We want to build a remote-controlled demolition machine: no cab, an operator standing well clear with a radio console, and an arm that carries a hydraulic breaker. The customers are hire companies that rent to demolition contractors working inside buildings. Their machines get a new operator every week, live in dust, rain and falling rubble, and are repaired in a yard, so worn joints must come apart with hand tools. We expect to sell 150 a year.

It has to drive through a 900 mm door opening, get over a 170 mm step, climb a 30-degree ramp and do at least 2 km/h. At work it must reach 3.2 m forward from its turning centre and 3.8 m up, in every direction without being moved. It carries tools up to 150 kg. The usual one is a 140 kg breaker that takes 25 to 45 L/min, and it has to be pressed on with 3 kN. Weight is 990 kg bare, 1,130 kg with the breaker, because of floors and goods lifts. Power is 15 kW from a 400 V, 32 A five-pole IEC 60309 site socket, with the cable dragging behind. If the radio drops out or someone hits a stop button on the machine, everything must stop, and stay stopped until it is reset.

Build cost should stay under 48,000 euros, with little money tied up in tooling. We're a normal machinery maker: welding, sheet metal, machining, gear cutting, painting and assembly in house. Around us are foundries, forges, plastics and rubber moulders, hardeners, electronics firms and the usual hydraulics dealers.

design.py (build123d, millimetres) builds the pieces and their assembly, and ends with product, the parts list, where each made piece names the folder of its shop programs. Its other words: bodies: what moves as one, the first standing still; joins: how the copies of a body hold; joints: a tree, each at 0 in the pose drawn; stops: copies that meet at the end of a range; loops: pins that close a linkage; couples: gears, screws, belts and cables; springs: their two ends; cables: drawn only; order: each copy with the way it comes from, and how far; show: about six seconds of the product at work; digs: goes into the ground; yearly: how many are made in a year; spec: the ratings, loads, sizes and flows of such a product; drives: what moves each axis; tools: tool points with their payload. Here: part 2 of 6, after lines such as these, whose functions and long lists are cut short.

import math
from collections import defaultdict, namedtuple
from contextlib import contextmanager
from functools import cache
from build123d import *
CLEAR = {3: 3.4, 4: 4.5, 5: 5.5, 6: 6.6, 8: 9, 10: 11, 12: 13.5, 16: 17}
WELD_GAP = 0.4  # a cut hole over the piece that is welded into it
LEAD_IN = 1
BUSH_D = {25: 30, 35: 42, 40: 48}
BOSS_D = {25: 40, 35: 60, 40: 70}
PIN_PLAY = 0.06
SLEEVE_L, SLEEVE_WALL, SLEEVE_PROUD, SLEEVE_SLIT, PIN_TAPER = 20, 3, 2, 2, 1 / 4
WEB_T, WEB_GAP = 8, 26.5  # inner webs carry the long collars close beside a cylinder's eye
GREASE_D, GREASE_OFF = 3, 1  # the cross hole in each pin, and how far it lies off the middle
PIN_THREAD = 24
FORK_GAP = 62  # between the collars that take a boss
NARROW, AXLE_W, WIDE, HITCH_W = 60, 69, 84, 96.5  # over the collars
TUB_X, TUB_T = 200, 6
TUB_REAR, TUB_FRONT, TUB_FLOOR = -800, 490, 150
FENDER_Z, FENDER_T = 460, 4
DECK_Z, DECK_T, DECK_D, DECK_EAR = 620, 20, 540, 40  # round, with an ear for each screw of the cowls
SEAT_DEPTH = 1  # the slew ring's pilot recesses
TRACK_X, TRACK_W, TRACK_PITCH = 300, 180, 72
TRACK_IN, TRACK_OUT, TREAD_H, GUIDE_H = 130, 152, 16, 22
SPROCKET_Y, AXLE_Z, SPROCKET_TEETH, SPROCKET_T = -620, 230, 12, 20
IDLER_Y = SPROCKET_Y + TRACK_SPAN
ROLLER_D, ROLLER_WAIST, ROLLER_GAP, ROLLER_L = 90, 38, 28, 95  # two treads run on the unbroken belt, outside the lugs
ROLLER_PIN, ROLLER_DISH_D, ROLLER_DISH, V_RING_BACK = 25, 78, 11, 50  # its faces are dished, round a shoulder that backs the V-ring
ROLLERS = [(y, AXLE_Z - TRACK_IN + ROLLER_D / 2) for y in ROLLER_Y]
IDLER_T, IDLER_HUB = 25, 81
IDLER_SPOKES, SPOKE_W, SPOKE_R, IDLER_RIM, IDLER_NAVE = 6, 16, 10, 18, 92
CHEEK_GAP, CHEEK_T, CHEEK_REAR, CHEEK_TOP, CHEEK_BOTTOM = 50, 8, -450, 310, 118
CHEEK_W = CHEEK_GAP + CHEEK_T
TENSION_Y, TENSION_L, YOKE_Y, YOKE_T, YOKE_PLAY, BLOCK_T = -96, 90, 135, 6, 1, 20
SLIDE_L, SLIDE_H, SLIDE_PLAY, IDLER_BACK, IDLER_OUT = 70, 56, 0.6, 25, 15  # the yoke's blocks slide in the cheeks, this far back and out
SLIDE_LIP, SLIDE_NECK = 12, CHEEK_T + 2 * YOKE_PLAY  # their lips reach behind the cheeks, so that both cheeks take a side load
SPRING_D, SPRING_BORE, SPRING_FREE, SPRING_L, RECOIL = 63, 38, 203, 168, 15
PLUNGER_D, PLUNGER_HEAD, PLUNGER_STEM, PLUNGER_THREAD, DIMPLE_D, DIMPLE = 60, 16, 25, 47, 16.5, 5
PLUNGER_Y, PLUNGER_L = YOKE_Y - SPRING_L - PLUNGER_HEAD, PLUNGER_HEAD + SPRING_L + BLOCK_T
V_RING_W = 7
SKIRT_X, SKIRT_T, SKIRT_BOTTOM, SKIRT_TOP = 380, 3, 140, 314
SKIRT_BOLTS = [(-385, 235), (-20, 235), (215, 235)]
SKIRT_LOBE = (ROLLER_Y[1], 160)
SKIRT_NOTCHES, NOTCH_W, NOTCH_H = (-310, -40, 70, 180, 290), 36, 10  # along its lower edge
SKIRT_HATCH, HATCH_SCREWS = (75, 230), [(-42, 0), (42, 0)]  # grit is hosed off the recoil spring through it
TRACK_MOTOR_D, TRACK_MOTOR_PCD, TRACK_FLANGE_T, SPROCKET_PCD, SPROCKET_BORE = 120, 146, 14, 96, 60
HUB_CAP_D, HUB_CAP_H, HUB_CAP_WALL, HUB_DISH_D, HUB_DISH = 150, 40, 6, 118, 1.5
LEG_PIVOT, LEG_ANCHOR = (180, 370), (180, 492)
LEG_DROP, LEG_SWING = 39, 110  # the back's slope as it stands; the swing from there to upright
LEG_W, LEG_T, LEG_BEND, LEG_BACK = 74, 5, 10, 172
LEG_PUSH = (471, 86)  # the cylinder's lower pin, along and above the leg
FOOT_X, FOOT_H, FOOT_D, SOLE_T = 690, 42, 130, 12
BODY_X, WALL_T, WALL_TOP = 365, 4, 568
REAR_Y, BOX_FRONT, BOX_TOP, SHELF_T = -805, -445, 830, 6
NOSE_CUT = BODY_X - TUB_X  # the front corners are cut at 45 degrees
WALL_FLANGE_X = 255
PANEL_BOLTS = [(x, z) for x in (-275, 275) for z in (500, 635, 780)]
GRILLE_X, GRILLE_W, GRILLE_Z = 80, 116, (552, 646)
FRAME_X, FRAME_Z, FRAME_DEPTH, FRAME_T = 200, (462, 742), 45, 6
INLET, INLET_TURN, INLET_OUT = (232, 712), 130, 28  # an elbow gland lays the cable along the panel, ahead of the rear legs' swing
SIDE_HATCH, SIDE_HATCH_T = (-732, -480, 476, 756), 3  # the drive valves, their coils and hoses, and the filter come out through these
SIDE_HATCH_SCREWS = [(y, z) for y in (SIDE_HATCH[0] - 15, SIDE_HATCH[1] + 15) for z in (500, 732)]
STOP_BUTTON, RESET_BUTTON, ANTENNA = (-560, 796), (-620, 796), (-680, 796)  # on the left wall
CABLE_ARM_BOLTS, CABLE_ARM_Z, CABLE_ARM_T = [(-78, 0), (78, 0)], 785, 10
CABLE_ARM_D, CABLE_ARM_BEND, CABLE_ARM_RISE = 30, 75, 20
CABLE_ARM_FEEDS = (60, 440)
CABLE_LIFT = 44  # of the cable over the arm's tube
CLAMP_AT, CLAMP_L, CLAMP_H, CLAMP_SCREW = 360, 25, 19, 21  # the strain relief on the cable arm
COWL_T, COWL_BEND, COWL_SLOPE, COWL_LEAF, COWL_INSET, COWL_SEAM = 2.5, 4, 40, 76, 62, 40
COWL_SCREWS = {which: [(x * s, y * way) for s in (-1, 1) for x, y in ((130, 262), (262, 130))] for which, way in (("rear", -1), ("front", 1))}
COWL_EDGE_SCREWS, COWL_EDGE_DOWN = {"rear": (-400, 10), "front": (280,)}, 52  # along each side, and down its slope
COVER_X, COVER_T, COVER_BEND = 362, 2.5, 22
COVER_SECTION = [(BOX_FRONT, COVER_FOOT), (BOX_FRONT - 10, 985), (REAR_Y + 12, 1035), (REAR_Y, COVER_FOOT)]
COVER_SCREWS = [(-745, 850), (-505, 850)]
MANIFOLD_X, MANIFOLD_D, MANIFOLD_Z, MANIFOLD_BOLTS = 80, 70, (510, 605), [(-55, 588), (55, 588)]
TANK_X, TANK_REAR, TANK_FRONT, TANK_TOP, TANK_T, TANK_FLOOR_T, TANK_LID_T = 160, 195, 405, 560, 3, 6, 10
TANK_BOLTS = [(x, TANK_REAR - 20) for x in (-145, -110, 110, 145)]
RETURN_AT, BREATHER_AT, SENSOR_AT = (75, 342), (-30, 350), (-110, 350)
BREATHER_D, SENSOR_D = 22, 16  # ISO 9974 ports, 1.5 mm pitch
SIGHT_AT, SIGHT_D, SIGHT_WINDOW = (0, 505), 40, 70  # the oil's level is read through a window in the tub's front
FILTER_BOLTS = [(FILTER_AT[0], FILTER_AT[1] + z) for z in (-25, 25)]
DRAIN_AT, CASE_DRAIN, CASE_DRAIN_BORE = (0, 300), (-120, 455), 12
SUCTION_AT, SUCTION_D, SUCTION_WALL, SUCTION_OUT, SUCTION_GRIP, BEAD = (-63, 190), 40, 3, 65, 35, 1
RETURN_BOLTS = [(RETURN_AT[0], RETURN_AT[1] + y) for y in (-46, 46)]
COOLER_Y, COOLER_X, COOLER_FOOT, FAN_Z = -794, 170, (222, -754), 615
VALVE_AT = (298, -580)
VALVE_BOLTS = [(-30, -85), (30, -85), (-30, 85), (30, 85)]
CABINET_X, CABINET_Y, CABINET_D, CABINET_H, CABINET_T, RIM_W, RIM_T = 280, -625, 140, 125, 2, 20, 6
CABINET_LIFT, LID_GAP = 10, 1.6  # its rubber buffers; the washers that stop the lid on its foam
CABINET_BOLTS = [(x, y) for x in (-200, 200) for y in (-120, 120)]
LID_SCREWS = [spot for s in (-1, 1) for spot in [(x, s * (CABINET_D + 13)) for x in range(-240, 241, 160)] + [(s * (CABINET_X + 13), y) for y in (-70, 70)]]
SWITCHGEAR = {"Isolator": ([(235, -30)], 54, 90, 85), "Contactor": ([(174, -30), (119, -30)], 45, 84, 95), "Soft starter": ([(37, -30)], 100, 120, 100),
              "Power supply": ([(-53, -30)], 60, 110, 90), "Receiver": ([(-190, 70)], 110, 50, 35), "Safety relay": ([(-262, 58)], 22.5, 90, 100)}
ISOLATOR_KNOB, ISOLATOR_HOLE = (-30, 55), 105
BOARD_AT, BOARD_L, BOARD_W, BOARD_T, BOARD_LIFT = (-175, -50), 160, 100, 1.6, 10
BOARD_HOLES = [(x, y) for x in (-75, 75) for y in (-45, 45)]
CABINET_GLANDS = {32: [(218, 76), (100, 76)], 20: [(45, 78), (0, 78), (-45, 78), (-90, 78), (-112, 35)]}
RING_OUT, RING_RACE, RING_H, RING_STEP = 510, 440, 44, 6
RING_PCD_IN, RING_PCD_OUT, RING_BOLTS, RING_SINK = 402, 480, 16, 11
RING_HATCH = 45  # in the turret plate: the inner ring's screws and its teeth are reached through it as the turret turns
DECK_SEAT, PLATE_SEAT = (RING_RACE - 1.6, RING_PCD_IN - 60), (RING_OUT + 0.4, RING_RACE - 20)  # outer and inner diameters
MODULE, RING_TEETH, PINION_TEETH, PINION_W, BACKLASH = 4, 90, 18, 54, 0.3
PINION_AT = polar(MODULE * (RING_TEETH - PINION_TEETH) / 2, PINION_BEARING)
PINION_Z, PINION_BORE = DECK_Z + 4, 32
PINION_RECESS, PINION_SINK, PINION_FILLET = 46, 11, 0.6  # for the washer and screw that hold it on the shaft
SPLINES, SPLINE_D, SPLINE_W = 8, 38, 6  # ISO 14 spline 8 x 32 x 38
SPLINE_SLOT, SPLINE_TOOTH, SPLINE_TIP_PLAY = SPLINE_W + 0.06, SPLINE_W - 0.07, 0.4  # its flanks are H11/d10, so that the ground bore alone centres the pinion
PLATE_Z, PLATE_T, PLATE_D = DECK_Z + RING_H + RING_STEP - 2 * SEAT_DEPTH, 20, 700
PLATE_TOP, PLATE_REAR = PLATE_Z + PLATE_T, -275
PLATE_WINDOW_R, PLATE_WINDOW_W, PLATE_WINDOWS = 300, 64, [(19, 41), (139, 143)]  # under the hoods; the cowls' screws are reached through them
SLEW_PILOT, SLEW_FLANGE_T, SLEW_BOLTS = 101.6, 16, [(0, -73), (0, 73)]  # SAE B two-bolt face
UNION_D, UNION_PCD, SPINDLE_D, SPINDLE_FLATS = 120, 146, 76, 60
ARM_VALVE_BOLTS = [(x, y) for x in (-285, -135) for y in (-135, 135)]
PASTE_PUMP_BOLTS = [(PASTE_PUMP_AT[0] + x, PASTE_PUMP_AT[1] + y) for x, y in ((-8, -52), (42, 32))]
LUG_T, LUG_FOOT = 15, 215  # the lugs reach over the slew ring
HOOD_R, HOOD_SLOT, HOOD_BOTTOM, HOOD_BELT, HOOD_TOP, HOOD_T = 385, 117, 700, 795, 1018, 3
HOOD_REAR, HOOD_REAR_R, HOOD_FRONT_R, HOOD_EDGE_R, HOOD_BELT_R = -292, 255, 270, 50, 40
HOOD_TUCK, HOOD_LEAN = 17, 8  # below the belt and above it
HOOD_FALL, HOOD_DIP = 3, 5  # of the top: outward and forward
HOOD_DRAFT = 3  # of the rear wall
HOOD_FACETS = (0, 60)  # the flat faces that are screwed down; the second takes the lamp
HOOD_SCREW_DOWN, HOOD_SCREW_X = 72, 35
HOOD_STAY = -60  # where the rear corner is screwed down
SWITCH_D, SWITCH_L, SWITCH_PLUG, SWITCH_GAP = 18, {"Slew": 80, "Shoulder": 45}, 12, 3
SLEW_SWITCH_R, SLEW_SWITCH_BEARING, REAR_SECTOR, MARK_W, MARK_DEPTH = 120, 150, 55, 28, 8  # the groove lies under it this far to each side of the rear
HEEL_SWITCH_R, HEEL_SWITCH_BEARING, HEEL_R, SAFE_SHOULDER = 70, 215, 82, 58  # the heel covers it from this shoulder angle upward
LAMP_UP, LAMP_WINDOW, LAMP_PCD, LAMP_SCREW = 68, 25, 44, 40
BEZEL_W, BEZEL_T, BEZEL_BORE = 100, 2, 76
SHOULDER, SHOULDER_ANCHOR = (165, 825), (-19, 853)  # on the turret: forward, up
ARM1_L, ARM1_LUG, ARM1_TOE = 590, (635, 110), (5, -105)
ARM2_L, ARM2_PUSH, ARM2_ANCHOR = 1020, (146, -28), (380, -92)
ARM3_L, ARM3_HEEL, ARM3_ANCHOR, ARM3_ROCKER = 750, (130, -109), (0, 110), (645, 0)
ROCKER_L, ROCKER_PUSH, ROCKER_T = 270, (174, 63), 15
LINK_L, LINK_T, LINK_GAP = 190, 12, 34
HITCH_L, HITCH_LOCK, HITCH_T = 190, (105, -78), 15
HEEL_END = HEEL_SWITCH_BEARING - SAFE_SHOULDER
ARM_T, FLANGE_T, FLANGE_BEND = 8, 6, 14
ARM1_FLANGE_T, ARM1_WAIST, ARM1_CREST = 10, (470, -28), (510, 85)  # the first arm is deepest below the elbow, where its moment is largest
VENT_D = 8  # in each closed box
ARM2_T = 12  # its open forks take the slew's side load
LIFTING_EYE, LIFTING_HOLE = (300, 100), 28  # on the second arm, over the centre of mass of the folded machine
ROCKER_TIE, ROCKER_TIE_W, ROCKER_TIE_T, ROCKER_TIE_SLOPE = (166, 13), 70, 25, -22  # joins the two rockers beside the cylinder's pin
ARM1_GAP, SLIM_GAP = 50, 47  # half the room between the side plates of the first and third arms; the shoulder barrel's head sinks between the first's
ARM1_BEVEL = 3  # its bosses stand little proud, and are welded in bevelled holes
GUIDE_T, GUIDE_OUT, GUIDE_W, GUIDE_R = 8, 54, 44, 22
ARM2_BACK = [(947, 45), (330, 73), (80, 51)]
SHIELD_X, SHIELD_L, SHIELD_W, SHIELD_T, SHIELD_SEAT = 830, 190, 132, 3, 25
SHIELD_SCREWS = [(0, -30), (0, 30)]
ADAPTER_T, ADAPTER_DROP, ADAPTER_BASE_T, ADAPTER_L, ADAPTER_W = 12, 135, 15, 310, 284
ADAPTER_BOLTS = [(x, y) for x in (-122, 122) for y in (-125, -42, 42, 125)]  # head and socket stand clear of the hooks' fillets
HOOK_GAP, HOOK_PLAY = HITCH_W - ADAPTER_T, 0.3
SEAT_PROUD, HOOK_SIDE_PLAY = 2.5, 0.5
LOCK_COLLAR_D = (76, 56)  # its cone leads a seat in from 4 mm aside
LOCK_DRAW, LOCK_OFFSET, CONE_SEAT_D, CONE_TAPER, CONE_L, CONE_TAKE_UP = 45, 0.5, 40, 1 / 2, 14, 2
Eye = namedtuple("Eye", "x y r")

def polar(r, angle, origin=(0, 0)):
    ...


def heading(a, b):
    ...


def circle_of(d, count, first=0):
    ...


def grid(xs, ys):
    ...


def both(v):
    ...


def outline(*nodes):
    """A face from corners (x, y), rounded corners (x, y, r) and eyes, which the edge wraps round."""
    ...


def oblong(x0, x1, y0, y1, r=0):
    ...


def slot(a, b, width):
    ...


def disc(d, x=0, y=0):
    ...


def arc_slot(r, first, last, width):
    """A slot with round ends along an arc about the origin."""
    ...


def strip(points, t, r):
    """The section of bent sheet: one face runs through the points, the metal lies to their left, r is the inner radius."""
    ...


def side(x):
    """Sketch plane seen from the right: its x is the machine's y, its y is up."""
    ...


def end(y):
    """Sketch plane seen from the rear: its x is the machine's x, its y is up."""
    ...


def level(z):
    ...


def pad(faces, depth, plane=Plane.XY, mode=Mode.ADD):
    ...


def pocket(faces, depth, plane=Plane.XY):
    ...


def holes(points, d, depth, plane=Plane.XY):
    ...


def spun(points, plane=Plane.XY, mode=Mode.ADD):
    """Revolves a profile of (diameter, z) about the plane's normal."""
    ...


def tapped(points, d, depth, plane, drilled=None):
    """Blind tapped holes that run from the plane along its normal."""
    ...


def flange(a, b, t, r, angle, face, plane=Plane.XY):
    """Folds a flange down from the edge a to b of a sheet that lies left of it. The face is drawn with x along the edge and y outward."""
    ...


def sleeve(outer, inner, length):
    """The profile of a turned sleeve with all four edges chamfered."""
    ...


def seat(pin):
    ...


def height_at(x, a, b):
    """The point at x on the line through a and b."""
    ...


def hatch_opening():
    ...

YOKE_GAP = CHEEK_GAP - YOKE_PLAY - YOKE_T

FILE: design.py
@cache
def make_yoke_bridge():
    with BuildPart() as p:
        pad(oblong(*both(YOKE_GAP), -32, 32), BLOCK_T)
        holes([(0, 0)], PLUNGER_STEM, BLOCK_T)
    return p.part


@cache
def make_slide_blank():
    with BuildPart() as p:
        pad(oblong(*both(SLIDE_L / 2), *both(SLIDE_H / 2 + SLIDE_LIP), 4), BLOCK_T)
    return p.part


@cache
def make_slide_block():
    """Welded on a yoke arm and bored in line; the idler's pin is locked in it, and the cheek's prongs lie between the arm and its lips."""
    with BuildPart() as p:
        add(make_slide_blank())
        pocket([oblong(*both(SLIDE_L), s * SLIDE_H / 2, s * SLIDE_H) for s in (-1, 1)], SLIDE_NECK)
        holes([(0, 0)], 35, BLOCK_T)
    return p.part


def plunger_profile():
    """From the stem's end to the head. The yoke's recoil ends on the shoulder."""
    stem, guide, shoulder = PLUNGER_STEM - 0.2, SPRING_BORE - 0.5, PLUNGER_L - BLOCK_T - RECOIL
    return [(stem - 2, PLUNGER_L), (stem, PLUNGER_L - 1), (stem, shoulder), (guide - 2, shoulder), (guide, shoulder - 1), (guide, PLUNGER_HEAD), (PLUNGER_D, PLUNGER_HEAD)]


@cache
def make_plunger():
    with BuildPart() as p:
        spun([(0, PLUNGER_L), *plunger_profile(), (PLUNGER_D, 0), (DIMPLE_D, 0), (DIMPLE_D, DIMPLE), (0, DIMPLE)])
        tapped([(0, 0)], 12, PLUNGER_THREAD, -level(PLUNGER_L))
    return p.part


@cache
def make_idler_disc():
    spokes = [Rot(0, 0, 360 * k / IDLER_SPOKES) * oblong(0, TRACK_IN, *both(SPOKE_W / 2)) for k in range(IDLER_SPOKES)]
    windows = disc(2 * (TRACK_IN - IDLER_RIM)) - disc(IDLER_NAVE) - spokes
    with BuildPart() as p:
        pad(disc(2 * TRACK_IN), IDLER_T)
        holes([(0, 0)], seat(35), IDLER_T)
        pocket([window.fillet_2d(SPOKE_R, window.vertices()) for window in windows.faces()], IDLER_T)
    return p.part


def roller_half():
    """The outside, from one end to the waist."""
    flank = ROLLER_L / 2 - ROLLER_GAP
    return [(ROLLER_D - 3, 0), (ROLLER_D, 1.5), (ROLLER_D, flank - 1.5), (ROLLER_D - 3, flank), (ROLLER_WAIST, flank)]


V_RING_SINK = V_RING_W - CHEEK_GAP + ROLLER_L / 2


@cache
def make_roller():
    ring = sleeve(ROLLER_D, BUSH_D[ROLLER_PIN], ROLLER_L)
    with BuildPart() as p:
        spun([ring[0], *roller_half(), *[(d, ROLLER_L - z) for d, z in roller_half()[::-1]], *ring[5:]])
        for face in (Plane.XY, -level(ROLLER_L)):
            pocket(disc(ROLLER_DISH_D) - disc(BOSS_D[ROLLER_PIN]), V_RING_SINK, face)
            pocket(disc(ROLLER_DISH_D) - disc(V_RING_BACK), ROLLER_DISH, face)
    return p.part


@cache
def make_sprocket():
    tooth = outline((TRACK_IN - 4, -16), (TRACK_IN + 18, -6, 3), (TRACK_IN + 18, 6, 3), (TRACK_IN - 4, 16))
    with BuildPart() as p:
        pad(disc(2 * TRACK_IN), SPROCKET_T)
        pad([Rot(0, 0, 360 * k / SPROCKET_TEETH) * tooth for k in range(SPROCKET_TEETH)], SPROCKET_T)
        holes([(0, 0)], SPROCKET_BORE + 0.3, SPROCKET_T)
        holes(circle_of(SPROCKET_PCD, 6), CLEAR[12], SPROCKET_T)
        holes(circle_of(196, 6, 30), 26, SPROCKET_T)
    return p.part


@cache
def make_hub_cap():
    inner, floor = HUB_CAP_D - 2 * HUB_CAP_WALL, HUB_CAP_H - HUB_CAP_WALL
    with BuildPart() as p:
        spun([(inner, 0), (HUB_CAP_D, 0), (HUB_CAP_D, HUB_CAP_H - 5), (HUB_CAP_D - 10, HUB_CAP_H), (HUB_DISH_D, HUB_CAP_H),
              (HUB_DISH_D - 2 * HUB_DISH, HUB_CAP_H - HUB_DISH), (CLEAR[10], HUB_CAP_H - HUB_DISH), (CLEAR[10], floor), (inner, floor)])
    return p.part


SKIRT_GAP = SKIRT_X - TRACK_X - CHEEK_W


@cache
def make_skirt_stud():
    with BuildPart() as p:
        pad(disc(30), SKIRT_GAP)
        holes([(0, 0)], 10, SKIRT_GAP)
    return p.part


@cache
def make_track_skirt(hand):
    top, rear, front = SKIRT_TOP, CHEEK_REAR + 10, IDLER_Y - 10
    with BuildPart() as p:
        pad(outline((rear, SKIRT_BOTTOM), (SKIRT_LOBE[0] - 60, SKIRT_BOTTOM, 20), Eye(*SKIRT_LOBE, 38), (SKIRT_LOBE[0] + 60, SKIRT_BOTTOM, 20),
                    (IDLER_Y + 95, SKIRT_BOTTOM, 70), (IDLER_Y + 95, top, 70), (rear, top)), SKIRT_T)
        for a, b in (((front, top), (rear + 4, top)), ((rear, top - 4), (rear, SKIRT_BOTTOM))):
            flange(a, b, SKIRT_T, 4, 90, oblong(0, math.dist(a, b), 0, SKIRT_GAP - 6))
        holes(SKIRT_BOLTS, CLEAR[10], SKIRT_T)
        pocket([oblong(y - NOTCH_W / 2, y + NOTCH_W / 2, SKIRT_BOTTOM - NOTCH_H, SKIRT_BOTTOM + NOTCH_H, 4) for y in SKIRT_NOTCHES], SKIRT_T)
        pocket([hatch_opening(), *[disc(CLEAR[8], *spot) for spot in HATCH_SCREWS]], SKIRT_T, Plane((*SKIRT_HATCH, 0)))
        pocket([*[disc(26, *spot) for spot in ROLLERS], slot((IDLER_Y - IDLER_BACK, AXLE_Z), (IDLER_Y + IDLER_OUT, AXLE_Z), 26)], SKIRT_T)  # for the grease gun
        if hand == "left":
            mirror(about=Plane.XY, mode=Mode.REPLACE)
    return p.part


@cache
def make_skirt_hatch():
    with BuildPart() as p:
        pad(oblong(-56, 56, -52, 52, 12), SKIRT_T)
        holes(HATCH_SCREWS, CLEAR[8], SKIRT_T)
    return p.part


# ---------------------------------------------------------------- legs


def on_leg(x, z):
    """A point of the beam's plane in the leg's own sizes."""
    return polar(math.dist(LEG_PIVOT, (x, z)), heading(LEG_PIVOT, (x, z)) + LEG_DROP)


SOLE = (FOOT_X - 75, FOOT_X + 75, FOOT_H + SOLE_T)
LEG_HEEL, LEG_TOE = on_leg(SOLE[0] + 8, SOLE[2]), on_leg(SOLE[1] - 8, SOLE[2])


@cache
def make_leg_half(hand):
    """The leg's channel is too deep for the brake: two angles, butt welded along the back"""
    with BuildPart() as p:
        pad(strip([(0, LEG_BACK), (-LEG_W, LEG_BACK), (-LEG_W, -70)], LEG_T, LEG_BEND), 760, Plane((-70, 0, 0), (0, 0, -1), (1, 0, 0)))
        pad(outline(Eye(0, 0, 60), LEG_HEEL, LEG_TOE, (622, 146), (622, LEG_BACK + 5), (30, LEG_BACK + 5), (30, 62, 10)), LEG_W, mode=Mode.INTERSECT)
        holes([(0, 0), LEG_PUSH], seat(35), LEG_W)
        if hand == "left":
            mirror(about=Plane.XY, mode=Mode.REPLACE)
    return p.part


LEG_FLOOR = ((50, -44), (525, 38))  # it runs on under the pivot, and braces the ears against a fore-and-aft load on the foot


@cache
def make_leg_floor():
    with BuildPart() as p:
        pad(oblong(0, round(math.dist(*LEG_FLOOR)), *both(LEG_W - LEG_T)), LEG_T)
    return p.part


@cache
def make_leg_web():
    """Stands between the leg's floor and its back, behind the cylinder's collar."""
    floor = [polar(LEG_T, heading(*LEG_FLOOR) + 90, spot) for spot in LEG_FLOOR]
    near, far = LEG_PUSH[0], LEG_FLOOR[1][0] - 3
    with BuildPart() as p:
        pad(outline(height_at(near, *floor), height_at(far, *floor), (far, LEG_BACK - LEG_T), (near, LEG_BACK - LEG_T)), WEB_T)
        holes([LEG_PUSH], seat(35), WEB_T)
    return p.part


@cache
def make_sole():
    with BuildPart() as p:
        pad(oblong(-75, 75, *both(LEG_W + 8), 12), SOLE_T)
        holes([(0, 0)], 12, SOLE_T)
    return p.part


# ---------------------------------------------------------------- body

WALL_IN, PANEL_IN, NOSE_Y = BODY_X - WALL_T, REAR_Y + WALL_T, TUB_FRONT - NOSE_CUT
VALVE_HOLES = [(VALVE_AT[0] + x, VALVE_AT[1] + y) for x, y in VALVE_BOLTS]


@cache
def make_fender():
    mitre = WALL_T * math.tan(math.radians(22.5))
    with BuildPart() as p:
        pad(outline((TUB_X, PANEL_IN + WALL_T), (WALL_IN, PANEL_IN + WALL_T, 6), (WALL_IN, NOSE_Y - mitre, 6), (TUB_X + 6, NOSE_Y - mitre + WALL_IN - TUB_X - 6), (TUB_X, NOSE_Y - mitre + WALL_IN - TUB_X - 6)), FENDER_T)
        holes(VALVE_HOLES, CLEAR[8], FENDER_T)
        holes([COOLER_FOOT], CLEAR[8], FENDER_T)
    return p.part


@cache
def make_body_wall(hand):
    nose = Plane((BODY_X, NOSE_Y, 0), (-1, 1, 0), (1, 1, 0))
    with BuildPart() as p:
        pad(strip([(WALL_FLANGE_X, PANEL_IN), (BODY_X, PANEL_IN), (BODY_X, NOSE_Y), (TUB_X + 3, TUB_FRONT - 3)], WALL_T, WALL_T), BOX_TOP - SHELF_T - FENDER_Z, level(FENDER_Z))
        pocket(oblong(BOX_FRONT, TUB_FRONT, WALL_TOP, BOX_TOP), BODY_X + 1, side(0))
        pocket([slot((70 + 30 * k, 538), (92 + 30 * k, 490), 13) for k in range(4)], WALL_T, nose.offset(-WALL_T))
        pocket(oblong(*SIDE_HATCH, 15), WALL_T, side(WALL_IN))
        holes(SIDE_HATCH_SCREWS, CLEAR[8], WALL_T, side(WALL_IN))
        holes([b for b in PANEL_BOLTS if b[0] > 0], CLEAR[10], WALL_T, end(PANEL_IN + WALL_T))
        if hand == "left":
            holes([STOP_BUTTON, RESET_BUTTON], 22.5, WALL_T, side(WALL_IN))
            holes([ANTENNA], 20.5, WALL_T, side(WALL_IN))
            mirror(about=Plane.YZ, mode=Mode.REPLACE)
    return p.part


@cache
def make_side_hatch():
    rear, front, bottom, top = SIDE_HATCH
    with BuildPart() as p:
        pad(oblong(rear - 28, front + 28, bottom - 12, top + 12, 12), SIDE_HATCH_T)
        pocket([slot((y, z), (y, z + 40), 8) for y, z in grid(range(rear + 14, front - 13, 16), (590, 655))], SIDE_HATCH_T)  # the cooler's air comes in here
        holes(SIDE_HATCH_SCREWS, CLEAR[8], SIDE_HATCH_T)
    return p.part


@cache
def make_bulkhead():
    with BuildPart() as p:
        pad(oblong(*both(WALL_IN), WALL_TOP, BOX_TOP - SHELF_T), WALL_T)
        holes(MANIFOLD_BOLTS, CLEAR[10], WALL_T)
        holes(FILTER_BOLTS, CLEAR[8], WALL_T)
    return p.part


@cache
def make_shelf():
    with BuildPart() as p:
        pad(oblong(*both(BODY_X), PANEL_IN, BOX_FRONT, 6), SHELF_T)
        pocket(oblong(-248, 248, CABINET_Y - 106, CABINET_Y + 106, 10), SHELF_T)
        pocket([oblong(s * 322 - 14, s * 322 + 14, -700, -550, 10) for s in (-1, 1)], SHELF_T)  # the cooler's air comes down here
        holes([(x, CABINET_Y + y) for x, y in CABINET_BOLTS], 6, SHELF_T)
    return p.part


@cache
def make_cover_tab():
    with BuildPart() as p:
        pad(oblong(-18, 18, BOX_TOP - COVER_SCREWS[0][1], 16, 2), 10)
        holes([(0, 0)], 8, 10)
    return p.part


@cache
def make_rear_panel():
    with BuildPart() as p:
        pad(oblong(*both(BODY_X), FENDER_Z - 10, BOX_TOP, 8), WALL_T)
        pocket([slot((x, GRILLE_Z[0]), (x, GRILLE_Z[1]), GRILLE_W) for x in both(GRILLE_X)], WALL_T)
        holes(PANEL_BOLTS + [(x, CABLE_ARM_Z) for x, _ in CABLE_ARM_BOLTS], CLEAR[10], WALL_T)
        holes([INLET], 32.5, WALL_T)
    return p.part


@cache
def make_grille():
    reach = (GRILLE_Z[1] - GRILLE_Z[0]) / 2
    half = lambda z: math.sqrt((GRILLE_W / 2) ** 2 - max(abs(z) - reach, 0) ** 2) - 4
    with BuildPart() as p:
        pad(slot((0, -reach), (0, reach), GRILLE_W + 20), CABINET_T)
        pocket([slot((s * 5.5, z), (s * half(z), z), 8) for z in range(-95, 96, 10) for s in (-1, 1)], CABINET_T)
    return p.part


@cache
def make_grille_frame():
    """One half of the frame that stands round the grilles."""
    half = (FRAME_Z[1] - FRAME_Z[0]) / 2
    with BuildPart() as p:
        pad(strip([(FRAME_X, 0), (FRAME_X, half), (-FRAME_X, half), (-FRAME_X, 0)], FRAME_T, 20), FRAME_DEPTH)
    return p.part


@cache
def make_cable_arm_foot():
    with BuildPart() as p:
        pad(oblong(-100, 100, -32, 32, 15), CABLE_ARM_T)
        holes(CABLE_ARM_BOLTS, CLEAR[10], CABLE_ARM_T)
    return p.part


@cache
def make_cable_arm_backing():
    """Welded behind the rear panel"""
    with BuildPart() as p:
        pad(oblong(*both(WALL_FLANGE_X - 10), -18, 18, 4), CABLE_ARM_T)
        holes(CABLE_ARM_BOLTS, 10, CABLE_ARM_T)
    return p.part


@cache
def make_cable_arm():
    """A tube along x that rises toward y."""
    with BuildPart() as p:
        with BuildLine() as path:
            root = Line((0, 0), (CABLE_ARM_FEEDS[0], 0))
            knee = JernArc(root @ 1, root % 1, CABLE_ARM_BEND, CABLE_ARM_RISE)
            Line(knee @ 1, knee @ 1 + (knee % 1) * CABLE_ARM_FEEDS[1])
        with BuildSketch(Plane.YZ):
            Circle(CABLE_ARM_D / 2)
            Circle(CABLE_ARM_D / 2 - 3, mode=Mode.SUBTRACT)
        sweep(path=path.line)
    return p.part

CABLE_EYE_D = 28


@cache
def make_cable_eye():
    with BuildPart() as p:
        pad(outline(Eye(0, 0, 25), Eye(0, CABLE_LIFT, 25)), 6)
        holes([(0, 0)], CABLE_ARM_D + WELD_GAP, 6)
        holes([(0, CABLE_LIFT)], CABLE_EYE_D, 6)
    return p.part


CLAMP_SCREWS, SADDLE_FOOT, SADDLE_TOP = grid(both(CLAMP_SCREW), [CLAMP_L / 2]), 5, CABLE_LIFT - CLAMP_H


@cache
def make_saddle_blank():
    with BuildPart() as p:
        pad(oblong(-30, 30, SADDLE_FOOT, SADDLE_TOP), CLAMP_L)
        holes([(0, 0)], CABLE_ARM_D + WELD_GAP, CLAMP_L)
    return p.part


@cache
def make_clamp_saddle():
    with BuildPart() as p:
        add(make_saddle_blank())
        holes(CLAMP_SCREWS, 8, SADDLE_TOP, end(SADDLE_TOP))
    return p.part


def cowl_slope(s, y):
    """The underside of the cowl's sloping side, at an edge screw; z points outward."""
    root = polar(COWL_BEND, 90 - COWL_SLOPE, (BODY_X - COWL_INSET, DECK_Z - COWL_BEND))
    return Pos(0, y) * Rot(0, 0, 90 - 90 * s) * Pos(root[0], 0, root[1]) * Rot(0, COWL_SLOPE, 0) * Pos(COWL_EDGE_DOWN, 0)


@cache
def make_cowl(which, sides=(-1, 1)):
    """The front cowl slides off forward. The rear one is in halves, which slide off sideways under the turret"""
    x, mitre = BODY_X - COWL_INSET, COWL_INSET * math.tan(math.radians(22.5))
    if which == "front":
        rim = [(x, COWL_SEAM + 1), (x, NOSE_Y - mitre), (TUB_X - mitre, TUB_FRONT - COWL_INSET), (mitre - TUB_X, TUB_FRONT - COWL_INSET), (-x, NOSE_Y - mitre), (-x, COWL_SEAM + 1)]
        folds = [(a, b, k > 0, k < 4) for k, (a, b) in enumerate(zip(rim, rim[1:]))]
    else:
        s, = sides
        a, b = (BOX_FRONT + 1, COWL_SEAM - 1)[::s]
        rim = [(s * x, a), (s * x, b), (s * 0.5, b), (s * 0.5, a)]
        folds = [(*rim[:2], 0, 0)]
    with BuildPart() as p:
        pad(outline(*rim), COWL_T)
        for a, b, before, after in folds:
            a, b = polar(2 * before, heading(a, b), a), polar(-2 * after, heading(a, b), b)
            run = math.dist(a, b)
            flange(a, b, COWL_T, COWL_BEND, COWL_SLOPE, outline((0, 0), (run, 0), (run + mitre * after, COWL_LEAF), (-mitre * before, COWL_LEAF)))
        holes([(0, 0)], RING_OUT + 14, COWL_T)
        holes(COWL_SCREWS[which], CLEAR[8], COWL_T)
        for s, y in grid(sides, COWL_EDGE_SCREWS[which]):
            holes([(0, 0)], CLEAR[8], COWL_T, Plane(Pos(0, 0, -DECK_Z) * cowl_slope(s, y)))
    return p.part


@cache
def make_cowl_bracket():
    """Drawn in its place inside the right wall."""
    slope = Plane(cowl_slope(1, 0))
    screw, tip = [(spot.X, spot.Z) for spot in (slope.origin, slope.from_local_coords((-15, 0)))]
    with BuildPart() as p:
        pad(strip([(WALL_IN, WALL_TOP - 28), height_at(WALL_IN, screw, tip), tip], WALL_T, 2 * WALL_T), 30, end(15))
        holes([(0, 0)], CLEAR[8], WALL_T, slope.offset(-WALL_T))
    return p.part


@cache
def make_cover_back():
    with BuildPart() as p:
        pad(strip(COVER_SECTION, COVER_T, COVER_BEND), 2 * COVER_X, side(-COVER_X))
    return p.part


@cache
def make_cover_side(hand):
    inner = strip(COVER_SECTION, COVER_T, COVER_BEND)
    knob = (CABINET_Y + ISOLATOR_KNOB[0], BOX_TOP + CABINET_LIFT + ISOLATOR_KNOB[1])
    vents = [(y, z) for y, z in grid(range(-700, -519, 20), (878, 930)) if hand == "left" or math.dist((y, z + 14), knob) > ISOLATOR_HOLE / 2 + 22]
    with BuildPart() as p:
        pad(outline(COVER_SECTION[0], *[(*c, COVER_BEND + COVER_T) for c in COVER_SECTION[1:3]], COVER_SECTION[3]), COVER_T)
        pocket(inner, COVER_T)
        pocket([slot((y, z), (y, z + 28), 8) for y, z in vents], COVER_T)
        if hand == "right":
            holes([knob], ISOLATOR_HOLE, COVER_T)  # a gloved hand turns the isolator through here
        holes(COVER_SCREWS, CLEAR[8], COVER_T)
    return p.part


# ---------------------------------------------------------------- tank and cabinet

TANK_Y, TANK_D = (TANK_REAR + TANK_FRONT) / 2, (TANK_FRONT - TANK_REAR) / 2
TANK_H = TANK_TOP - TANK_LID_T - TUB_FLOOR - TANK_FLOOR_T
STUB_LONG = SUCTION_OUT + 10


@cache
def make_tank_wall(suction):
    """Two of these angles make the tank's four walls."""
    with BuildPart() as p:
        pad(strip([(TANK_T - TANK_X, -TANK_D), (TANK_X, -TANK_D), (TANK_X, TANK_D)], TANK_T, 4), TANK_H)
        if suction:
            for (x, z), d in ((SUCTION_AT, SUCTION_D + WELD_GAP), (CASE_DRAIN, CASE_DRAIN_BORE)):
                holes([(x, z - TUB_FLOOR - TANK_FLOOR_T)], d, TANK_T, end(TANK_T - TANK_D))
        else:
            holes([(SIGHT_AT[0], SIGHT_AT[1] - TUB_FLOOR - TANK_FLOOR_T)], SIGHT_D + 0.5, TANK_T, end(TANK_T - TANK_D))
    return p.part


def beaded(length):
    """The outside of a hose spigot, from its free end."""
    crown = SUCTION_D + 2 * BEAD
    return [(SUCTION_D - 1, length), (crown, length - 4), (crown, length - 6), (SUCTION_D, length - 6), (SUCTION_D, 0)]


@cache
def make_suction_stub():
    bore = SUCTION_D - 2 * SUCTION_WALL
    with BuildPart() as p:
        spun([(bore, 0), (bore, STUB_LONG), *beaded(STUB_LONG)])
    return p.part


@cache
def make_tank_floor():
    with BuildPart() as p:
        pad(oblong(*both(TANK_X + 6), TANK_REAR - 38, TANK_FRONT + 6, 6), TANK_FLOOR_T)
        holes([*TANK_BOLTS, DRAIN_AT], CLEAR[10], TANK_FLOOR_T)
    return p.part


@cache
def make_tank_lid():
    with BuildPart() as p:
        pad(oblong(*both(TANK_X + 5), TANK_REAR - 5, TANK_FRONT + 5, 6), TANK_LID_T)
        holes([RETURN_AT], 66, TANK_LID_T)
        holes(RETURN_BOLTS, 8, TANK_LID_T)
        holes([BREATHER_AT], BREATHER_D, TANK_LID_T)
        holes([SENSOR_AT], SENSOR_D, TANK_LID_T)
    return p.part


def gear_screws(name):
    spots, _, depth, _ = SWITCHGEAR[name]
    return [(x, y + off) for x, y in spots for off in both(depth / 2 + 7)]


BOARD_POSTS = [(BOARD_AT[0] + x, BOARD_AT[1] + y) for x, y in BOARD_HOLES]


@cache
def make_cabinet_tray():
    with BuildPart() as p:
        pad(strip([(-CABINET_D, CABINET_H), (-CABINET_D, 0), (CABINET_D, 0), (CABINET_D, CABINET_H)], CABINET_T, 3), 2 * CABINET_X, side(-CABINET_X))
        holes(CABINET_BOLTS, CLEAR[6], CABINET_T)
        holes([s for name in SWITCHGEAR for s in gear_screws(name)], CLEAR[4], CABINET_T)
        holes(BOARD_POSTS, 4.2, CABINET_T)
        for size, spots in CABINET_GLANDS.items():
            holes(spots, size + 0.5, CABINET_T)
    return p.part


@cache
def make_cabinet_end(hand):
    half = CABINET_D - CABINET_T
    with BuildPart() as p:
        pad(outline((-half, CABINET_T, 3), (half, CABINET_T, 3), (half, CABINET_H), (-half, CABINET_H)), CABINET_T)
        if hand == "right":
            holes([ISOLATOR_KNOB], 22.5, CABINET_T)
    return p.part


@cache
def make_cabinet_top(t, opening, screw):
    """The rim and the lid."""
    with BuildPart() as p:
        pad(oblong(*both(CABINET_X + RIM_W), *both(CABINET_D + RIM_W), 8), t)
        if opening:
            pocket(oblong(*both(CABINET_X - CABINET_T), *both(CABINET_D - CABINET_T), 3), t)
        holes(LID_SCREWS, screw, t)
    return p.part


@cache
def make_control_board():
    with BuildPart() as p:
        pad(oblong(*both(BOARD_L / 2), *both(BOARD_W / 2)), BOARD_T)
        holes(BOARD_HOLES, 3.2, BOARD_T)
    return p.part


# ---------------------------------------------------------------- turret


def involute_teeth(teeth, inner, outer, thinner):
    """The outline of spur teeth between two radii, with a tooth on +x."""
    pitch = MODULE * teeth / 2
    base = pitch * math.cos(math.radians(20))
    roll = lambda r: math.degrees(math.tan(a := math.acos(min(base / r, 1))) - a)
    half = lambda r: math.degrees((math.pi * MODULE / 2 - thinner) / 2 / pitch) + roll(pitch) - roll(r)
    low = max(inner, base)
    radii = [low + (outer - low) * k / 4 for k in range(5)]
    edges = []
    for k in range(teeth):
        mid, after = 360 * k / teeth, 360 * (k + 1) / teeth
        for way in (-1, 1):
            spots = [polar(r, mid + way * half(r)) for r in radii]
            edges += [Edge.make_three_point_arc(*spots[:3]), Edge.make_three_point_arc(*spots[2:])] if teeth < 40 else [Edge.make_three_point_arc(*spots[::2])]
            if low > inner:
                edges.append(Edge.make_line(polar(inner, mid + way * half(low)), spots[0]))
        edges.append(Edge.make_three_point_arc(polar(outer, mid - half(outer)), polar(outer, mid), polar(outer, mid + half(outer))))
        edges.append(Edge.make_three_point_arc(polar(inner, mid + half(low)), polar(inner, (mid + after) / 2), polar(inner, after - half(low))))
    return Face(Wire(edges))


def spline_keys(d, width):
    """The splines in opposite pairs."""
    bar = oblong(*both(d / 2), *both(width / 2), 0.3)
    return [Rot(0, 0, 360 * k / SPLINES) * bar for k in range(SPLINES // 2)]


@cache
def make_pinion():
    r = MODULE * PINION_TEETH / 2
    with BuildPart() as p:
        teeth = involute_teeth(PINION_TEETH, root := r - 1.25 * MODULE, r + MODULE, BACKLASH)
        pad(teeth.fillet_2d(0.5 * MODULE, [v for v in teeth.vertices() if Vector(v).length < root + 0.01]), PINION_W)
        spun([(0, 0), (PINION_RECESS, 0), (PINION_RECESS, PINION_SINK, PINION_FILLET), (PINION_BORE, PINION_SINK), (PINION_BORE, PINION_W - LEAD_IN), (PINION_BORE + 2 * LEAD_IN, PINION_W), (0, PINION_W)], mode=Mode.SUBTRACT)
        for pair in spline_keys(SPLINE_D, SPLINE_SLOT):
            pocket(pair, PINION_W)
    return p.part


SLEW_SWITCH, HEEL_SWITCH = polar(SLEW_SWITCH_R, SLEW_SWITCH_BEARING), polar(HEEL_SWITCH_R, HEEL_SWITCH_BEARING, SHOULDER)


def spindle_face(more=0):
    return disc(SPINDLE_D + more) & oblong(*both((SPINDLE_FLATS + more) / 2), -60, 60)


@cache
def make_turret_blank():
    with BuildPart() as p:
        pad(disc(PLATE_D) & oblong(*both(PLATE_D / 2 + 1), PLATE_REAR, PLATE_D, 230), PLATE_T)
        pocket(spindle_face(1), PLATE_T)  # its flats turn the rotary union's spindle
        holes([PINION_AT], SLEW_PILOT, PLATE_T)
        holes(circle_of(RING_PCD_OUT, RING_BOLTS), CLEAR[12], PLATE_T)
        holes([polar(RING_PCD_IN / 2, RING_HATCH)], CABLE_ARM_D - 6, PLATE_T)
        holes(SLEW_BOLTS, 12, PLATE_T, Plane((*PINION_AT, 0)))
        holes(ARM_VALVE_BOLTS, 10, PLATE_T)
        holes(PASTE_PUMP_BOLTS, 8, PLATE_T)
        holes([SLEW_SWITCH], SWITCH_D, PLATE_T)
        pocket([arc_slot(PLATE_WINDOW_R, *angles, PLATE_WINDOW_W) for angles in PLATE_WINDOWS], PLATE_T)
    return p.part


@cache
def make_turret_plate():
    with BuildPart() as p:
        add(make_turret_blank())
        pocket(disc(PLATE_SEAT[0]) - disc(PLATE_SEAT[1]), SEAT_DEPTH)
    return p.part


@cache
def make_turret_lug(switch=False):
    with BuildPart() as p:
        pad(outline((-LUG_FOOT, PLATE_TOP), (LUG_FOOT, PLATE_TOP), (LUG_FOOT, PLATE_TOP + 12), (178, PLATE_TOP + 45, 30), Eye(*SHOULDER, 48), (78, 852, 60),
                    Eye(*SHOULDER_ANCHOR, 48), (-130, PLATE_TOP + 60, 120), (-LUG_FOOT, PLATE_TOP + 12)), LUG_T)
        holes([SHOULDER, SHOULDER_ANCHOR], seat(40), LUG_T)
        if switch:
            holes([HEEL_SWITCH], SWITCH_D, LUG_T)
    return p.part


@cache
def make_lug_web():
    """Ties the shoulder cylinder's collar straight down to the turret plate."""
    y = SHOULDER_ANCHOR[0]
    with BuildPart() as p:
        pad(outline((y - 75, PLATE_TOP), (y + 75, PLATE_TOP), polar(50, -25, SHOULDER_ANCHOR), SHOULDER_ANCHOR, polar(50, 200, SHOULDER_ANCHOR)), WEB_T)
        holes([SHOULDER_ANCHOR], seat(40), WEB_T)
    return p.part


def hood_facet(angle, tilt):
    """A flat face of the hood, from its middle on the belt: x runs along the belt, y up the face, z outward."""
    return Plane((*polar(HOOD_R, angle), HOOD_BELT), (*polar(1, angle + 90), 0), (*polar(math.cos(math.radians(tilt)), angle), math.sin(math.radians(tilt))))


def hood_screws(angle):
    return hood_facet(angle, -HOOD_TUCK), grid(both(HOOD_SCREW_X), [-HOOD_SCREW_DOWN])


def hood_stay(s):
    """Takes the side face's place round to the rear corner of the hood on the side s."""
    draft = math.radians(HOOD_DRAFT)
    centre = (s * (HOOD_R - HOOD_REAR_R), HOOD_REAR + HOOD_REAR_R * (1 - math.sin(draft)) / math.cos(draft))
    return Pos(*centre) * Rot(0, 0, 90 - s * (90 - HOOD_STAY)) * Pos(HOOD_REAR_R - HOOD_R, 0)


def hood_fixings(s):
    """Each face of a hood that is screwed down, with its screws."""
    side_face, _ = hood_screws(0)
    return [*[hood_screws(90 - s * (90 - angle)) for angle in HOOD_FACETS], (Plane(hood_stay(s) * side_face.location), [(0, -HOOD_SCREW_DOWN)])]


LAMP_FACE = Plane(hood_facet(HOOD_FACETS[1], HOOD_LEAN).location * Pos(0, LAMP_UP))
LAMP_SCREWS, LAMP_LENSES = grid(both(LAMP_SCREW), both(LAMP_SCREW)), circle_of(LAMP_PCD, 4, 45)


@cache
def hood_body(wall, past):
    """The right hood as a solid, less a wall; it runs on past its open edges."""
    lean, tuck = math.radians(HOOD_LEAN), math.radians(HOOD_TUCK)
    belt = HOOD_BELT + wall * (1 / math.cos(tuck) - 1 / math.cos(lean)) / (math.tan(tuck) + math.tan(lean))
    inset = wall / math.cos(lean) + (belt - HOOD_BELT) * math.tan(lean)
    r, corner = HOOD_R - inset, math.tan(math.radians(HOOD_FACETS[1] / 2))
    plan = level(belt) * outline((-100, HOOD_REAR + inset - (r + 100) * math.tan(math.radians(HOOD_DRAFT))), (r, HOOD_REAR + inset, HOOD_REAR_R - inset), (r, r * corner, HOOD_FRONT_R - inset), (-100, r * corner + (r + 100) * corner))
    top = Plane(Pos(HOOD_SLOT, 0, HOOD_TOP) * Rot(-HOOD_DIP, HOOD_FALL, 0))
    with BuildPart() as p:
        extrude(plan, 280, dir=(0, 0, 1), taper=HOOD_LEAN)
        add(Solid.extrude_taper(plan, Vector(0, 0, HOOD_BOTTOM - past - belt), HOOD_TUCK))
        split(bisect_by=top.offset(-wall), keep=Keep.BOTTOM)
        shown = lambda e: e.center().X > -40
        fillet(p.faces().sort_by(Axis.Z)[-1].edges().filter_by(shown), HOOD_EDGE_R - wall)
        fillet(p.edges().filter_by(shown).filter_by(lambda e: abs((e @ 0).Z - belt) + abs((e @ 1).Z - belt) < 0.01), HOOD_BELT_R - wall)
        split(bisect_by=side(HOOD_SLOT - past), keep=Keep.TOP)
    return p.part


@cache
def make_hood(hand):
    with BuildPart() as p:
        add(hood_body(0, 0))
        add(hood_body(HOOD_T, 30), mode=Mode.SUBTRACT)
        holes(LAMP_LENSES, LAMP_WINDOW, 10, LAMP_FACE.offset(-5))
        holes(LAMP_SCREWS, CLEAR[5], 10, LAMP_FACE.offset(-5))
        for face, spots in hood_fixings(1):
            holes(spots, CLEAR[8], 10, face.offset(-5))
        if hand == "left":
            mirror(about=Plane.YZ, mode=Mode.REPLACE)
    return p.part


@cache
def make_lamp_bezel():
    with BuildPart() as p:
        pad(oblong(*both(BEZEL_W / 2), *both(BEZEL_W / 2), 14), BEZEL_T)
        holes([(0, 0)], BEZEL_BORE, BEZEL_T)
        holes(LAMP_SCREWS, CLEAR[5], BEZEL_T)
    return p.part


STAY_BACK = 0.5  # the narrow stay meets the round corner with its edges


@cache
def make_hood_bracket(spread, back):
    """Drawn in its place behind the hood's side face."""
    inside = hood_screws(0)[0].offset(-HOOD_T - back)
    top = inside.from_local_coords((0, 16 - HOOD_SCREW_DOWN))
    knee = top.X - (top.Z - PLATE_TOP) * math.tan(math.radians(HOOD_TUCK))
    with BuildPart() as p:
        pad(strip([(knee - 36, PLATE_TOP), (knee, PLATE_TOP), (top.X, top.Z)], WALL_T, WALL_T), 2 * (spread + 14), end(spread + 14))
        holes(grid({*both(spread)}, [-HOOD_SCREW_DOWN]), CLEAR[8], WALL_T, inside.offset(-WALL_T))
    return p.part


# ---------------------------------------------------------------- arm


@cache
def make_arm1_blank():
    waist = (ARM1_WAIST[0], ARM1_WAIST[1] - ARM1_FLANGE_T, 300)
    heel = [(155, 56, 200), Eye(0, 0, HEEL_R), polar(HEEL_R + 1, HEEL_END), (*polar(56, HEEL_END), 8)]  # the shoulder's switch sees it
    with BuildPart() as p:
        pad(outline(Eye(*ARM1_TOE, 45), (110, -56, 120), waist, Eye(ARM1_L, 0, 50), Eye(*ARM1_LUG, 45), (*ARM1_CREST, 200), *heel), ARM_T)
        holes([(0, 0), (ARM1_L, 0), ARM1_TOE, ARM1_LUG], seat(40), ARM_T)
    return p.part


@cache
def make_arm1_side():
    with BuildPart() as p:
        add(make_arm1_blank())
        rims = p.edges().filter_by(GeomType.CIRCLE).filter_by(lambda e: e.is_closed and abs(e.arc_center.Y) < 1)
        chamfer(rims, ARM1_BEVEL)
    return p.part


@cache
def make_arm2_side():
    with BuildPart() as p:
        pad(outline(Eye(0, 0, 52), Eye(*ARM2_PUSH, 54), (265, -58, 110), Eye(*ARM2_ANCHOR, 46), (530, -50, 260), Eye(ARM2_L, 0, 50), (330, 82, 600)), ARM2_T)
        pad(outline(*[(LIFTING_EYE[0] + x, 60) for x in both(70)], Eye(*LIFTING_EYE, LIFTING_HOLE)), ARM2_T)
        holes([(0, 0), (ARM2_L, 0), ARM2_PUSH, ARM2_ANCHOR], seat(40), ARM2_T)
        holes([LIFTING_EYE], LIFTING_HOLE, ARM2_T)
    return p.part


@cache
def make_arm3_side():
    with BuildPart() as p:
        pad(outline(Eye(*ARM3_ANCHOR, 44), Eye(0, 0, 50), Eye(*ARM3_HEEL, 46), (270, -53, 130), Eye(ARM3_L, 0, 46), (190, 56, 260)), ARM_T)
        holes([(0, 0), (ARM3_L, 0), ARM3_HEEL], seat(40), ARM_T)
        holes([ARM3_ANCHOR, ARM3_ROCKER], seat(35), ARM_T)
    return p.part


BOSS_R, STRIP_PAST = BOSS_D[40] / 2, 12


def on_bosses(y, length):
    """The run of a strip whose inner face lies along both bosses, and ends a little past their middles."""
    return [(-STRIP_PAST, y), (length + STRIP_PAST, y)][::1 if y > 0 else -1]


def arm1_belly():
    """It lies on the lower boss, and is butted on the upper one, where the elbow cylinder's webs pass under it."""
    slope = heading((0, -BOSS_R - ARM1_FLANGE_T), ARM1_WAIST)
    foot = polar(BOSS_R, slope - 90)
    across = BOSS_R - ARM1_L * math.sin(math.radians(slope))
    return [polar(ARM1_L * math.cos(math.radians(slope)) - math.sqrt(BOSS_R ** 2 - across ** 2), slope, foot), polar(-STRIP_PAST, slope, foot)]


# The strips that close each arm into a box: the run of one face, the half width, the thickness.
# Those of the first and third arms are welded to both bosses, so that the box takes the slew's twist from end to end.
ARM_FLANGES = {"Arm 1 back": (on_bosses(BOSS_R, ARM1_L), ARM1_GAP, ARM1_FLANGE_T),
               "Arm 1 belly": (arm1_belly(), ARM1_GAP, ARM1_FLANGE_T),
               "Arm 2 back": (ARM2_BACK, FORK_GAP, FLANGE_T),
               "Arm 2 belly": ([(235, 56), (285, -40), (790, -40), (940, 34)], FORK_GAP, FLANGE_T),
               "Arm 3 back": (on_bosses(BOSS_R, ARM3_L), SLIM_GAP, FLANGE_T),
               "Arm 3 belly": (on_bosses(-BOSS_R, ARM3_L), SLIM_GAP, FLANGE_T)}


@cache
def make_arm_flange(name):
    run, half, t = ARM_FLANGES[name]
    with BuildPart() as p:
        pad(strip(run, t, FLANGE_BEND), 2 * half, level(-half))
        if name in ("Arm 1 belly", "Arm 3 belly"):
            way = polar(1, heading(*run) + 90)
            holes([(0, 0)], VENT_D, t, Plane((*polar(100, heading(*run[::-1]), run[1]), 0), z_dir=(*way, 0)))
    return p.part


@cache
def make_push_web():
    """Ties the elbow cylinder's collar to the second arm's back and to the end wall of its box."""
    top, foot = ARM_FLANGES["Arm 2 belly"][0][:2]
    back = [polar(FLANGE_T, heading(*ARM2_BACK[1:]) + 90, spot) for spot in ARM2_BACK[1:]]
    wall = [polar(run, heading(top, foot), top) for run in (58, 8)]
    with BuildPart() as p:
        pad(outline(Eye(*ARM2_PUSH, 45), (194, wall[0][1], 12), *wall, height_at(top[0] - 8, *back), height_at(100, *back)), WEB_T)
        holes([ARM2_PUSH], seat(40), WEB_T)
    return p.part


@cache
def make_anchor_web():
    """Ties the outer elbow cylinder's collar to the second arm's belly."""
    x, belly = ARM2_ANCHOR[0], ARM_FLANGES["Arm 2 belly"][0][1][1]
    with BuildPart() as p:
        pad(outline((x - 80, belly), (x - 80, belly - 20), polar(44, 195, ARM2_ANCHOR), ARM2_ANCHOR, polar(48, 50, ARM2_ANCHOR), (x + 45, belly - 10), (x + 45, belly)), WEB_T)
        holes([ARM2_ANCHOR], seat(40), WEB_T)
    return p.part


def guide_window(more=0):
    web = GUIDE_T - more
    return oblong(web, GUIDE_OUT - web, *both(GUIDE_W - web), GUIDE_R - web)


@cache
def make_hose_guide():
    """Stands on an arm's side: x runs out from it."""
    with BuildPart() as p:
        pad(outline((0, -GUIDE_W), (GUIDE_OUT, -GUIDE_W, GUIDE_R), (GUIDE_OUT, GUIDE_W, GUIDE_R), (0, GUIDE_W)), GUIDE_T)
        pocket(guide_window(), GUIDE_T)
    return p.part


COUPLING_HOLE, COUPLING_WAY, COUPLING_WAY_D = (30, 22), (26, -22), 38


@cache
def make_coupling_bracket():
    with BuildPart() as p:
        pad(outline((0, -50), (GUIDE_OUT, -50, 16), (GUIDE_OUT, 46, 16), (0, 46)), GUIDE_T)
        holes([COUPLING_HOLE], 22.5, GUIDE_T)
        holes([COUPLING_WAY], COUPLING_WAY_D, GUIDE_T)
    return p.part


@cache
def make_shield_seat():
    with BuildPart() as p:
        pad(oblong(-40, 40, -48, 48, 6), SHIELD_SEAT)
        holes(SHIELD_SCREWS, 10, SHIELD_SEAT)
    return p.part


@cache
def make_coupling_shield():
    with BuildPart() as p:
        web = SHIELD_W - 28
        pad(oblong(*both(SHIELD_L / 2), *both(web)), SHIELD_T)
        for s in (-1, 1):
            flange((s * SHIELD_L / 2, s * web), (-s * SHIELD_L / 2, s * web), SHIELD_T, 26, 90, outline((0, 0), (SHIELD_L, 0), (SHIELD_L, 50, 25), (0, 50, 25)))
        holes(SHIELD_SCREWS, CLEAR[10], SHIELD_T)
    return p.part


@cache
def make_rocker():
    with BuildPart() as p:
        pad(outline(Eye(0, 0, 42), (92, 28, 55), Eye(ROCKER_L, 0, 42), Eye(*ROCKER_PUSH, 44), (60, 98, 130)), ROCKER_T)
        holes([(0, 0), (ROCKER_L, 0), ROCKER_PUSH], seat(35), ROCKER_T)
    return p.part


@cache
def make_rocker_tie():
    with BuildPart() as p:
        pad(oblong(*both(ROCKER_TIE_W / 2), *both(ROCKER_TIE_T / 2)), 2 * FORK_GAP)
    return p.part


@cache
def make_link_cheek():
    with BuildPart() as p:
        pad(outline(Eye(0, 0, 40), (LINK_L / 2, -14, 80), Eye(LINK_L, 0, 40), (LINK_L / 2, 14, 80)), LINK_T)
        holes([(0, 0), (LINK_L, 0)], seat(35), LINK_T)
    return p.part


@cache
def make_link_web():
    with BuildPart() as p:
        pad(oblong(40, LINK_L - 40, *both(LINK_GAP)), LINK_T)
    return p.part


@cache
def make_hitch_side():
    with BuildPart() as p:
        pad(outline(Eye(0, 0, 48), (50, -124, 20), (160, -124, 20), Eye(HITCH_L, 0, 42), (100, 22, 120)), HITCH_T)
        holes([(0, 0)], seat(40), HITCH_T)
        holes([(HITCH_L, 0), HITCH_LOCK], seat(35), HITCH_T)
    return p.part


@cache
def make_hitch_web():
    with BuildPart() as p:
        pad(oblong(62, 148, *both(FORK_GAP)), LINK_T)
    return p.part


CONE_SEAT = polar(-LOCK_OFFSET, LOCK_DRAW, HITCH_LOCK)
CONE_TIP = CONE_SEAT_D + CONE_TAKE_UP * CONE_TAPER - 2 * LOCK_OFFSET
LOCK_COLLAR_L = HOOK_GAP - SEAT_PROUD - HOOK_SIDE_PLAY - FORK_GAP


@cache
def make_adapter_hook():
    """It hooks over the hitch's wrist collar and cradles the front one."""
    throat, cradle = BOSS_D[40] / 2 + HOOK_PLAY, BOSS_D[35] / 2 + HOOK_PLAY
    drawn = Pos(*polar(HOOK_PLAY, LOCK_DRAW))
    with BuildPart() as p:
        pad(outline((-50, -ADAPTER_DROP), (240, -ADAPTER_DROP), (226, -12), (150, -12), (125, -34), (22, -34), (22, 58, 8), Eye(0, 0, 60)), ADAPTER_T)
        pocket([drawn * slot((0, 0), (100, 0), 2 * throat), drawn * slot((HITCH_L, 0), (HITCH_L + 60, 0), 2 * cradle)], ADAPTER_T)
        holes([CONE_SEAT], seat(35), ADAPTER_T)
    return p.part


@cache
def make_cone_seat():
    with BuildPart() as p:
        outside = [(d, z - SEAT_PROUD) for d, z in sleeve(BOSS_D[35], CONE_SEAT_D, ADAPTER_T + SEAT_PROUD)[1:5]]
        spun([(CONE_SEAT_D - SEAT_PROUD * CONE_TAPER, -SEAT_PROUD), *outside, (CONE_SEAT_D + ADAPTER_T * CONE_TAPER, ADAPTER_T)])
    return p.part


@cache
def make_lock_cone():
    with BuildPart() as p:
        spun([(36, 0), (CONE_TIP, 0), (CONE_TIP + CONE_L * CONE_TAPER, CONE_L), (35, CONE_L), (35, 0.5)])
    return p.part


@cache
def make_lock_collar():
    foot, tip = LOCK_COLLAR_D
    ring = sleeve(BOSS_D[35], 35, LOCK_COLLAR_L)
    with BuildPart() as p:
        spun([*ring[:3], (BOSS_D[35], HITCH_T), (foot, HITCH_T), (foot, HITCH_T + LEAD_IN), (tip, LOCK_COLLAR_L), *ring[5:]])
    return p.part


@cache
def make_lock_pin():
    shank, length = 35 - PIN_PLAY, 2 * HITCH_W
    with BuildPart() as p:
        spun([(0, 0), (shank - 2, 0), (shank, 2), (shank, length - 2), (shank - 2, length), (0, length)])
        for face in (Plane.XY, -level(length)):
            tapped([(0, 0)], 12, PIN_THREAD, face)
    return p.part


@cache
def make_adapter_base():
    with BuildPart() as p:
        pad(oblong(*both(ADAPTER_W / 2), *both(ADAPTER_L / 2), 14), ADAPTER_BASE_T)
        holes(ADAPTER_BOLTS, CLEAR[12], ADAPTER_BASE_T)
        pocket(oblong(*both(HOOK_GAP - 22), *both(ADAPTER_L / 2 - 45), 30), ADAPTER_BASE_T)
    return p.part


# ---------------------------------------------------------------- bought parts

HEX_HEAD = {8: (13, 5.3), 10: (16, 6.4), 12: (18, 7.5), 16: (24, 10)}


def hexagon(across):
    return outline(*circle_of(across / math.cos(math.radians(30)), 6))

@cache
def make_screw(standard, d, length):
    with BuildPart() as p:
        spun([(0, 0), (d, 0), (d, 0.5 - length), (d - 1, -length), (0, -length)])
        if standard == "ISO4017":
            pad(hexagon(HEX_HEAD[d][0]), HEX_HEAD[d][1])
        else:
            wide, high, key = {"ISO4762": (1.5 * d + (d < 12), d, 0.8 * d), "ISO7380": (1.75 * d + 0.75 * (d < 6), 0.55 * d, 0.62 * d), "ISO7045": (5.6, 2.4, 2)}[standard]
            spun([(0, 0), (wide, 0), (wide, high * (0.9 if standard == "ISO4762" else 0.25)), (wide * (0.9 if standard == "ISO4762" else 0.75), high * (1 if standard == "ISO4762" else 0.8)),
                  (key * 1.2, high), (0, high)])
            pocket(hexagon(key), high / 2, level(high / 2))
    return p.part


@cache
def make_grease_bolt(angled=False):
    """A hollow pin bolt with a flush grease nipple (DIN 3405) in its head, or an angled one (DIN 71412 C) that looks toward -y."""
    head = HEX_HEAD[12][1]
    with BuildPart() as p:
        add(make_screw("ISO4017", 12, 25))
        spun([(0, -25), (GREASE_D, -25), (GREASE_D, 5), (8, head), (0, head)], mode=Mode.SUBTRACT)
        if angled:
            pad(oblong(-4.5, 4.5, -4.5, 4.5), 11, level(head))
            spun([(0, 0), (5, 0), (5, 9), (6.5, 11), (4, 14), (0, 14)], Plane((0, 0, head + 6.5), z_dir=(0, -1, 0)))
    return p.part


@cache
def make_pin_sleeve(d):
    """As it sits, spread into the collar's bore."""
    bore = d - 2 * SLEEVE_WALL
    with BuildPart() as p:
        spun([(bore + SLEEVE_L * PIN_TAPER, 0), (d, 0), (d, SLEEVE_L), (bore, SLEEVE_L)])
        pocket(oblong(0, d, *both(SLEEVE_SLIT / 2)), SLEEVE_L)
    return p.part


@cache
def make_nut(d, across, high, insert=0):
    with BuildPart() as p:
        pad(hexagon(across), high)
        if insert:
            pad(disc(0.94 * across), high + insert)
        holes([(0, 0)], d, high + insert)
    return p.part


@cache
def make_drain_plug():
    with BuildPart() as p:
        spun([(0, -14), (9, -14), (10, -13.5), (10, 0), (16, 0), (16, 1.5), (0, 1.5)])
        pad(hexagon(13), 5.5)
    return p.part
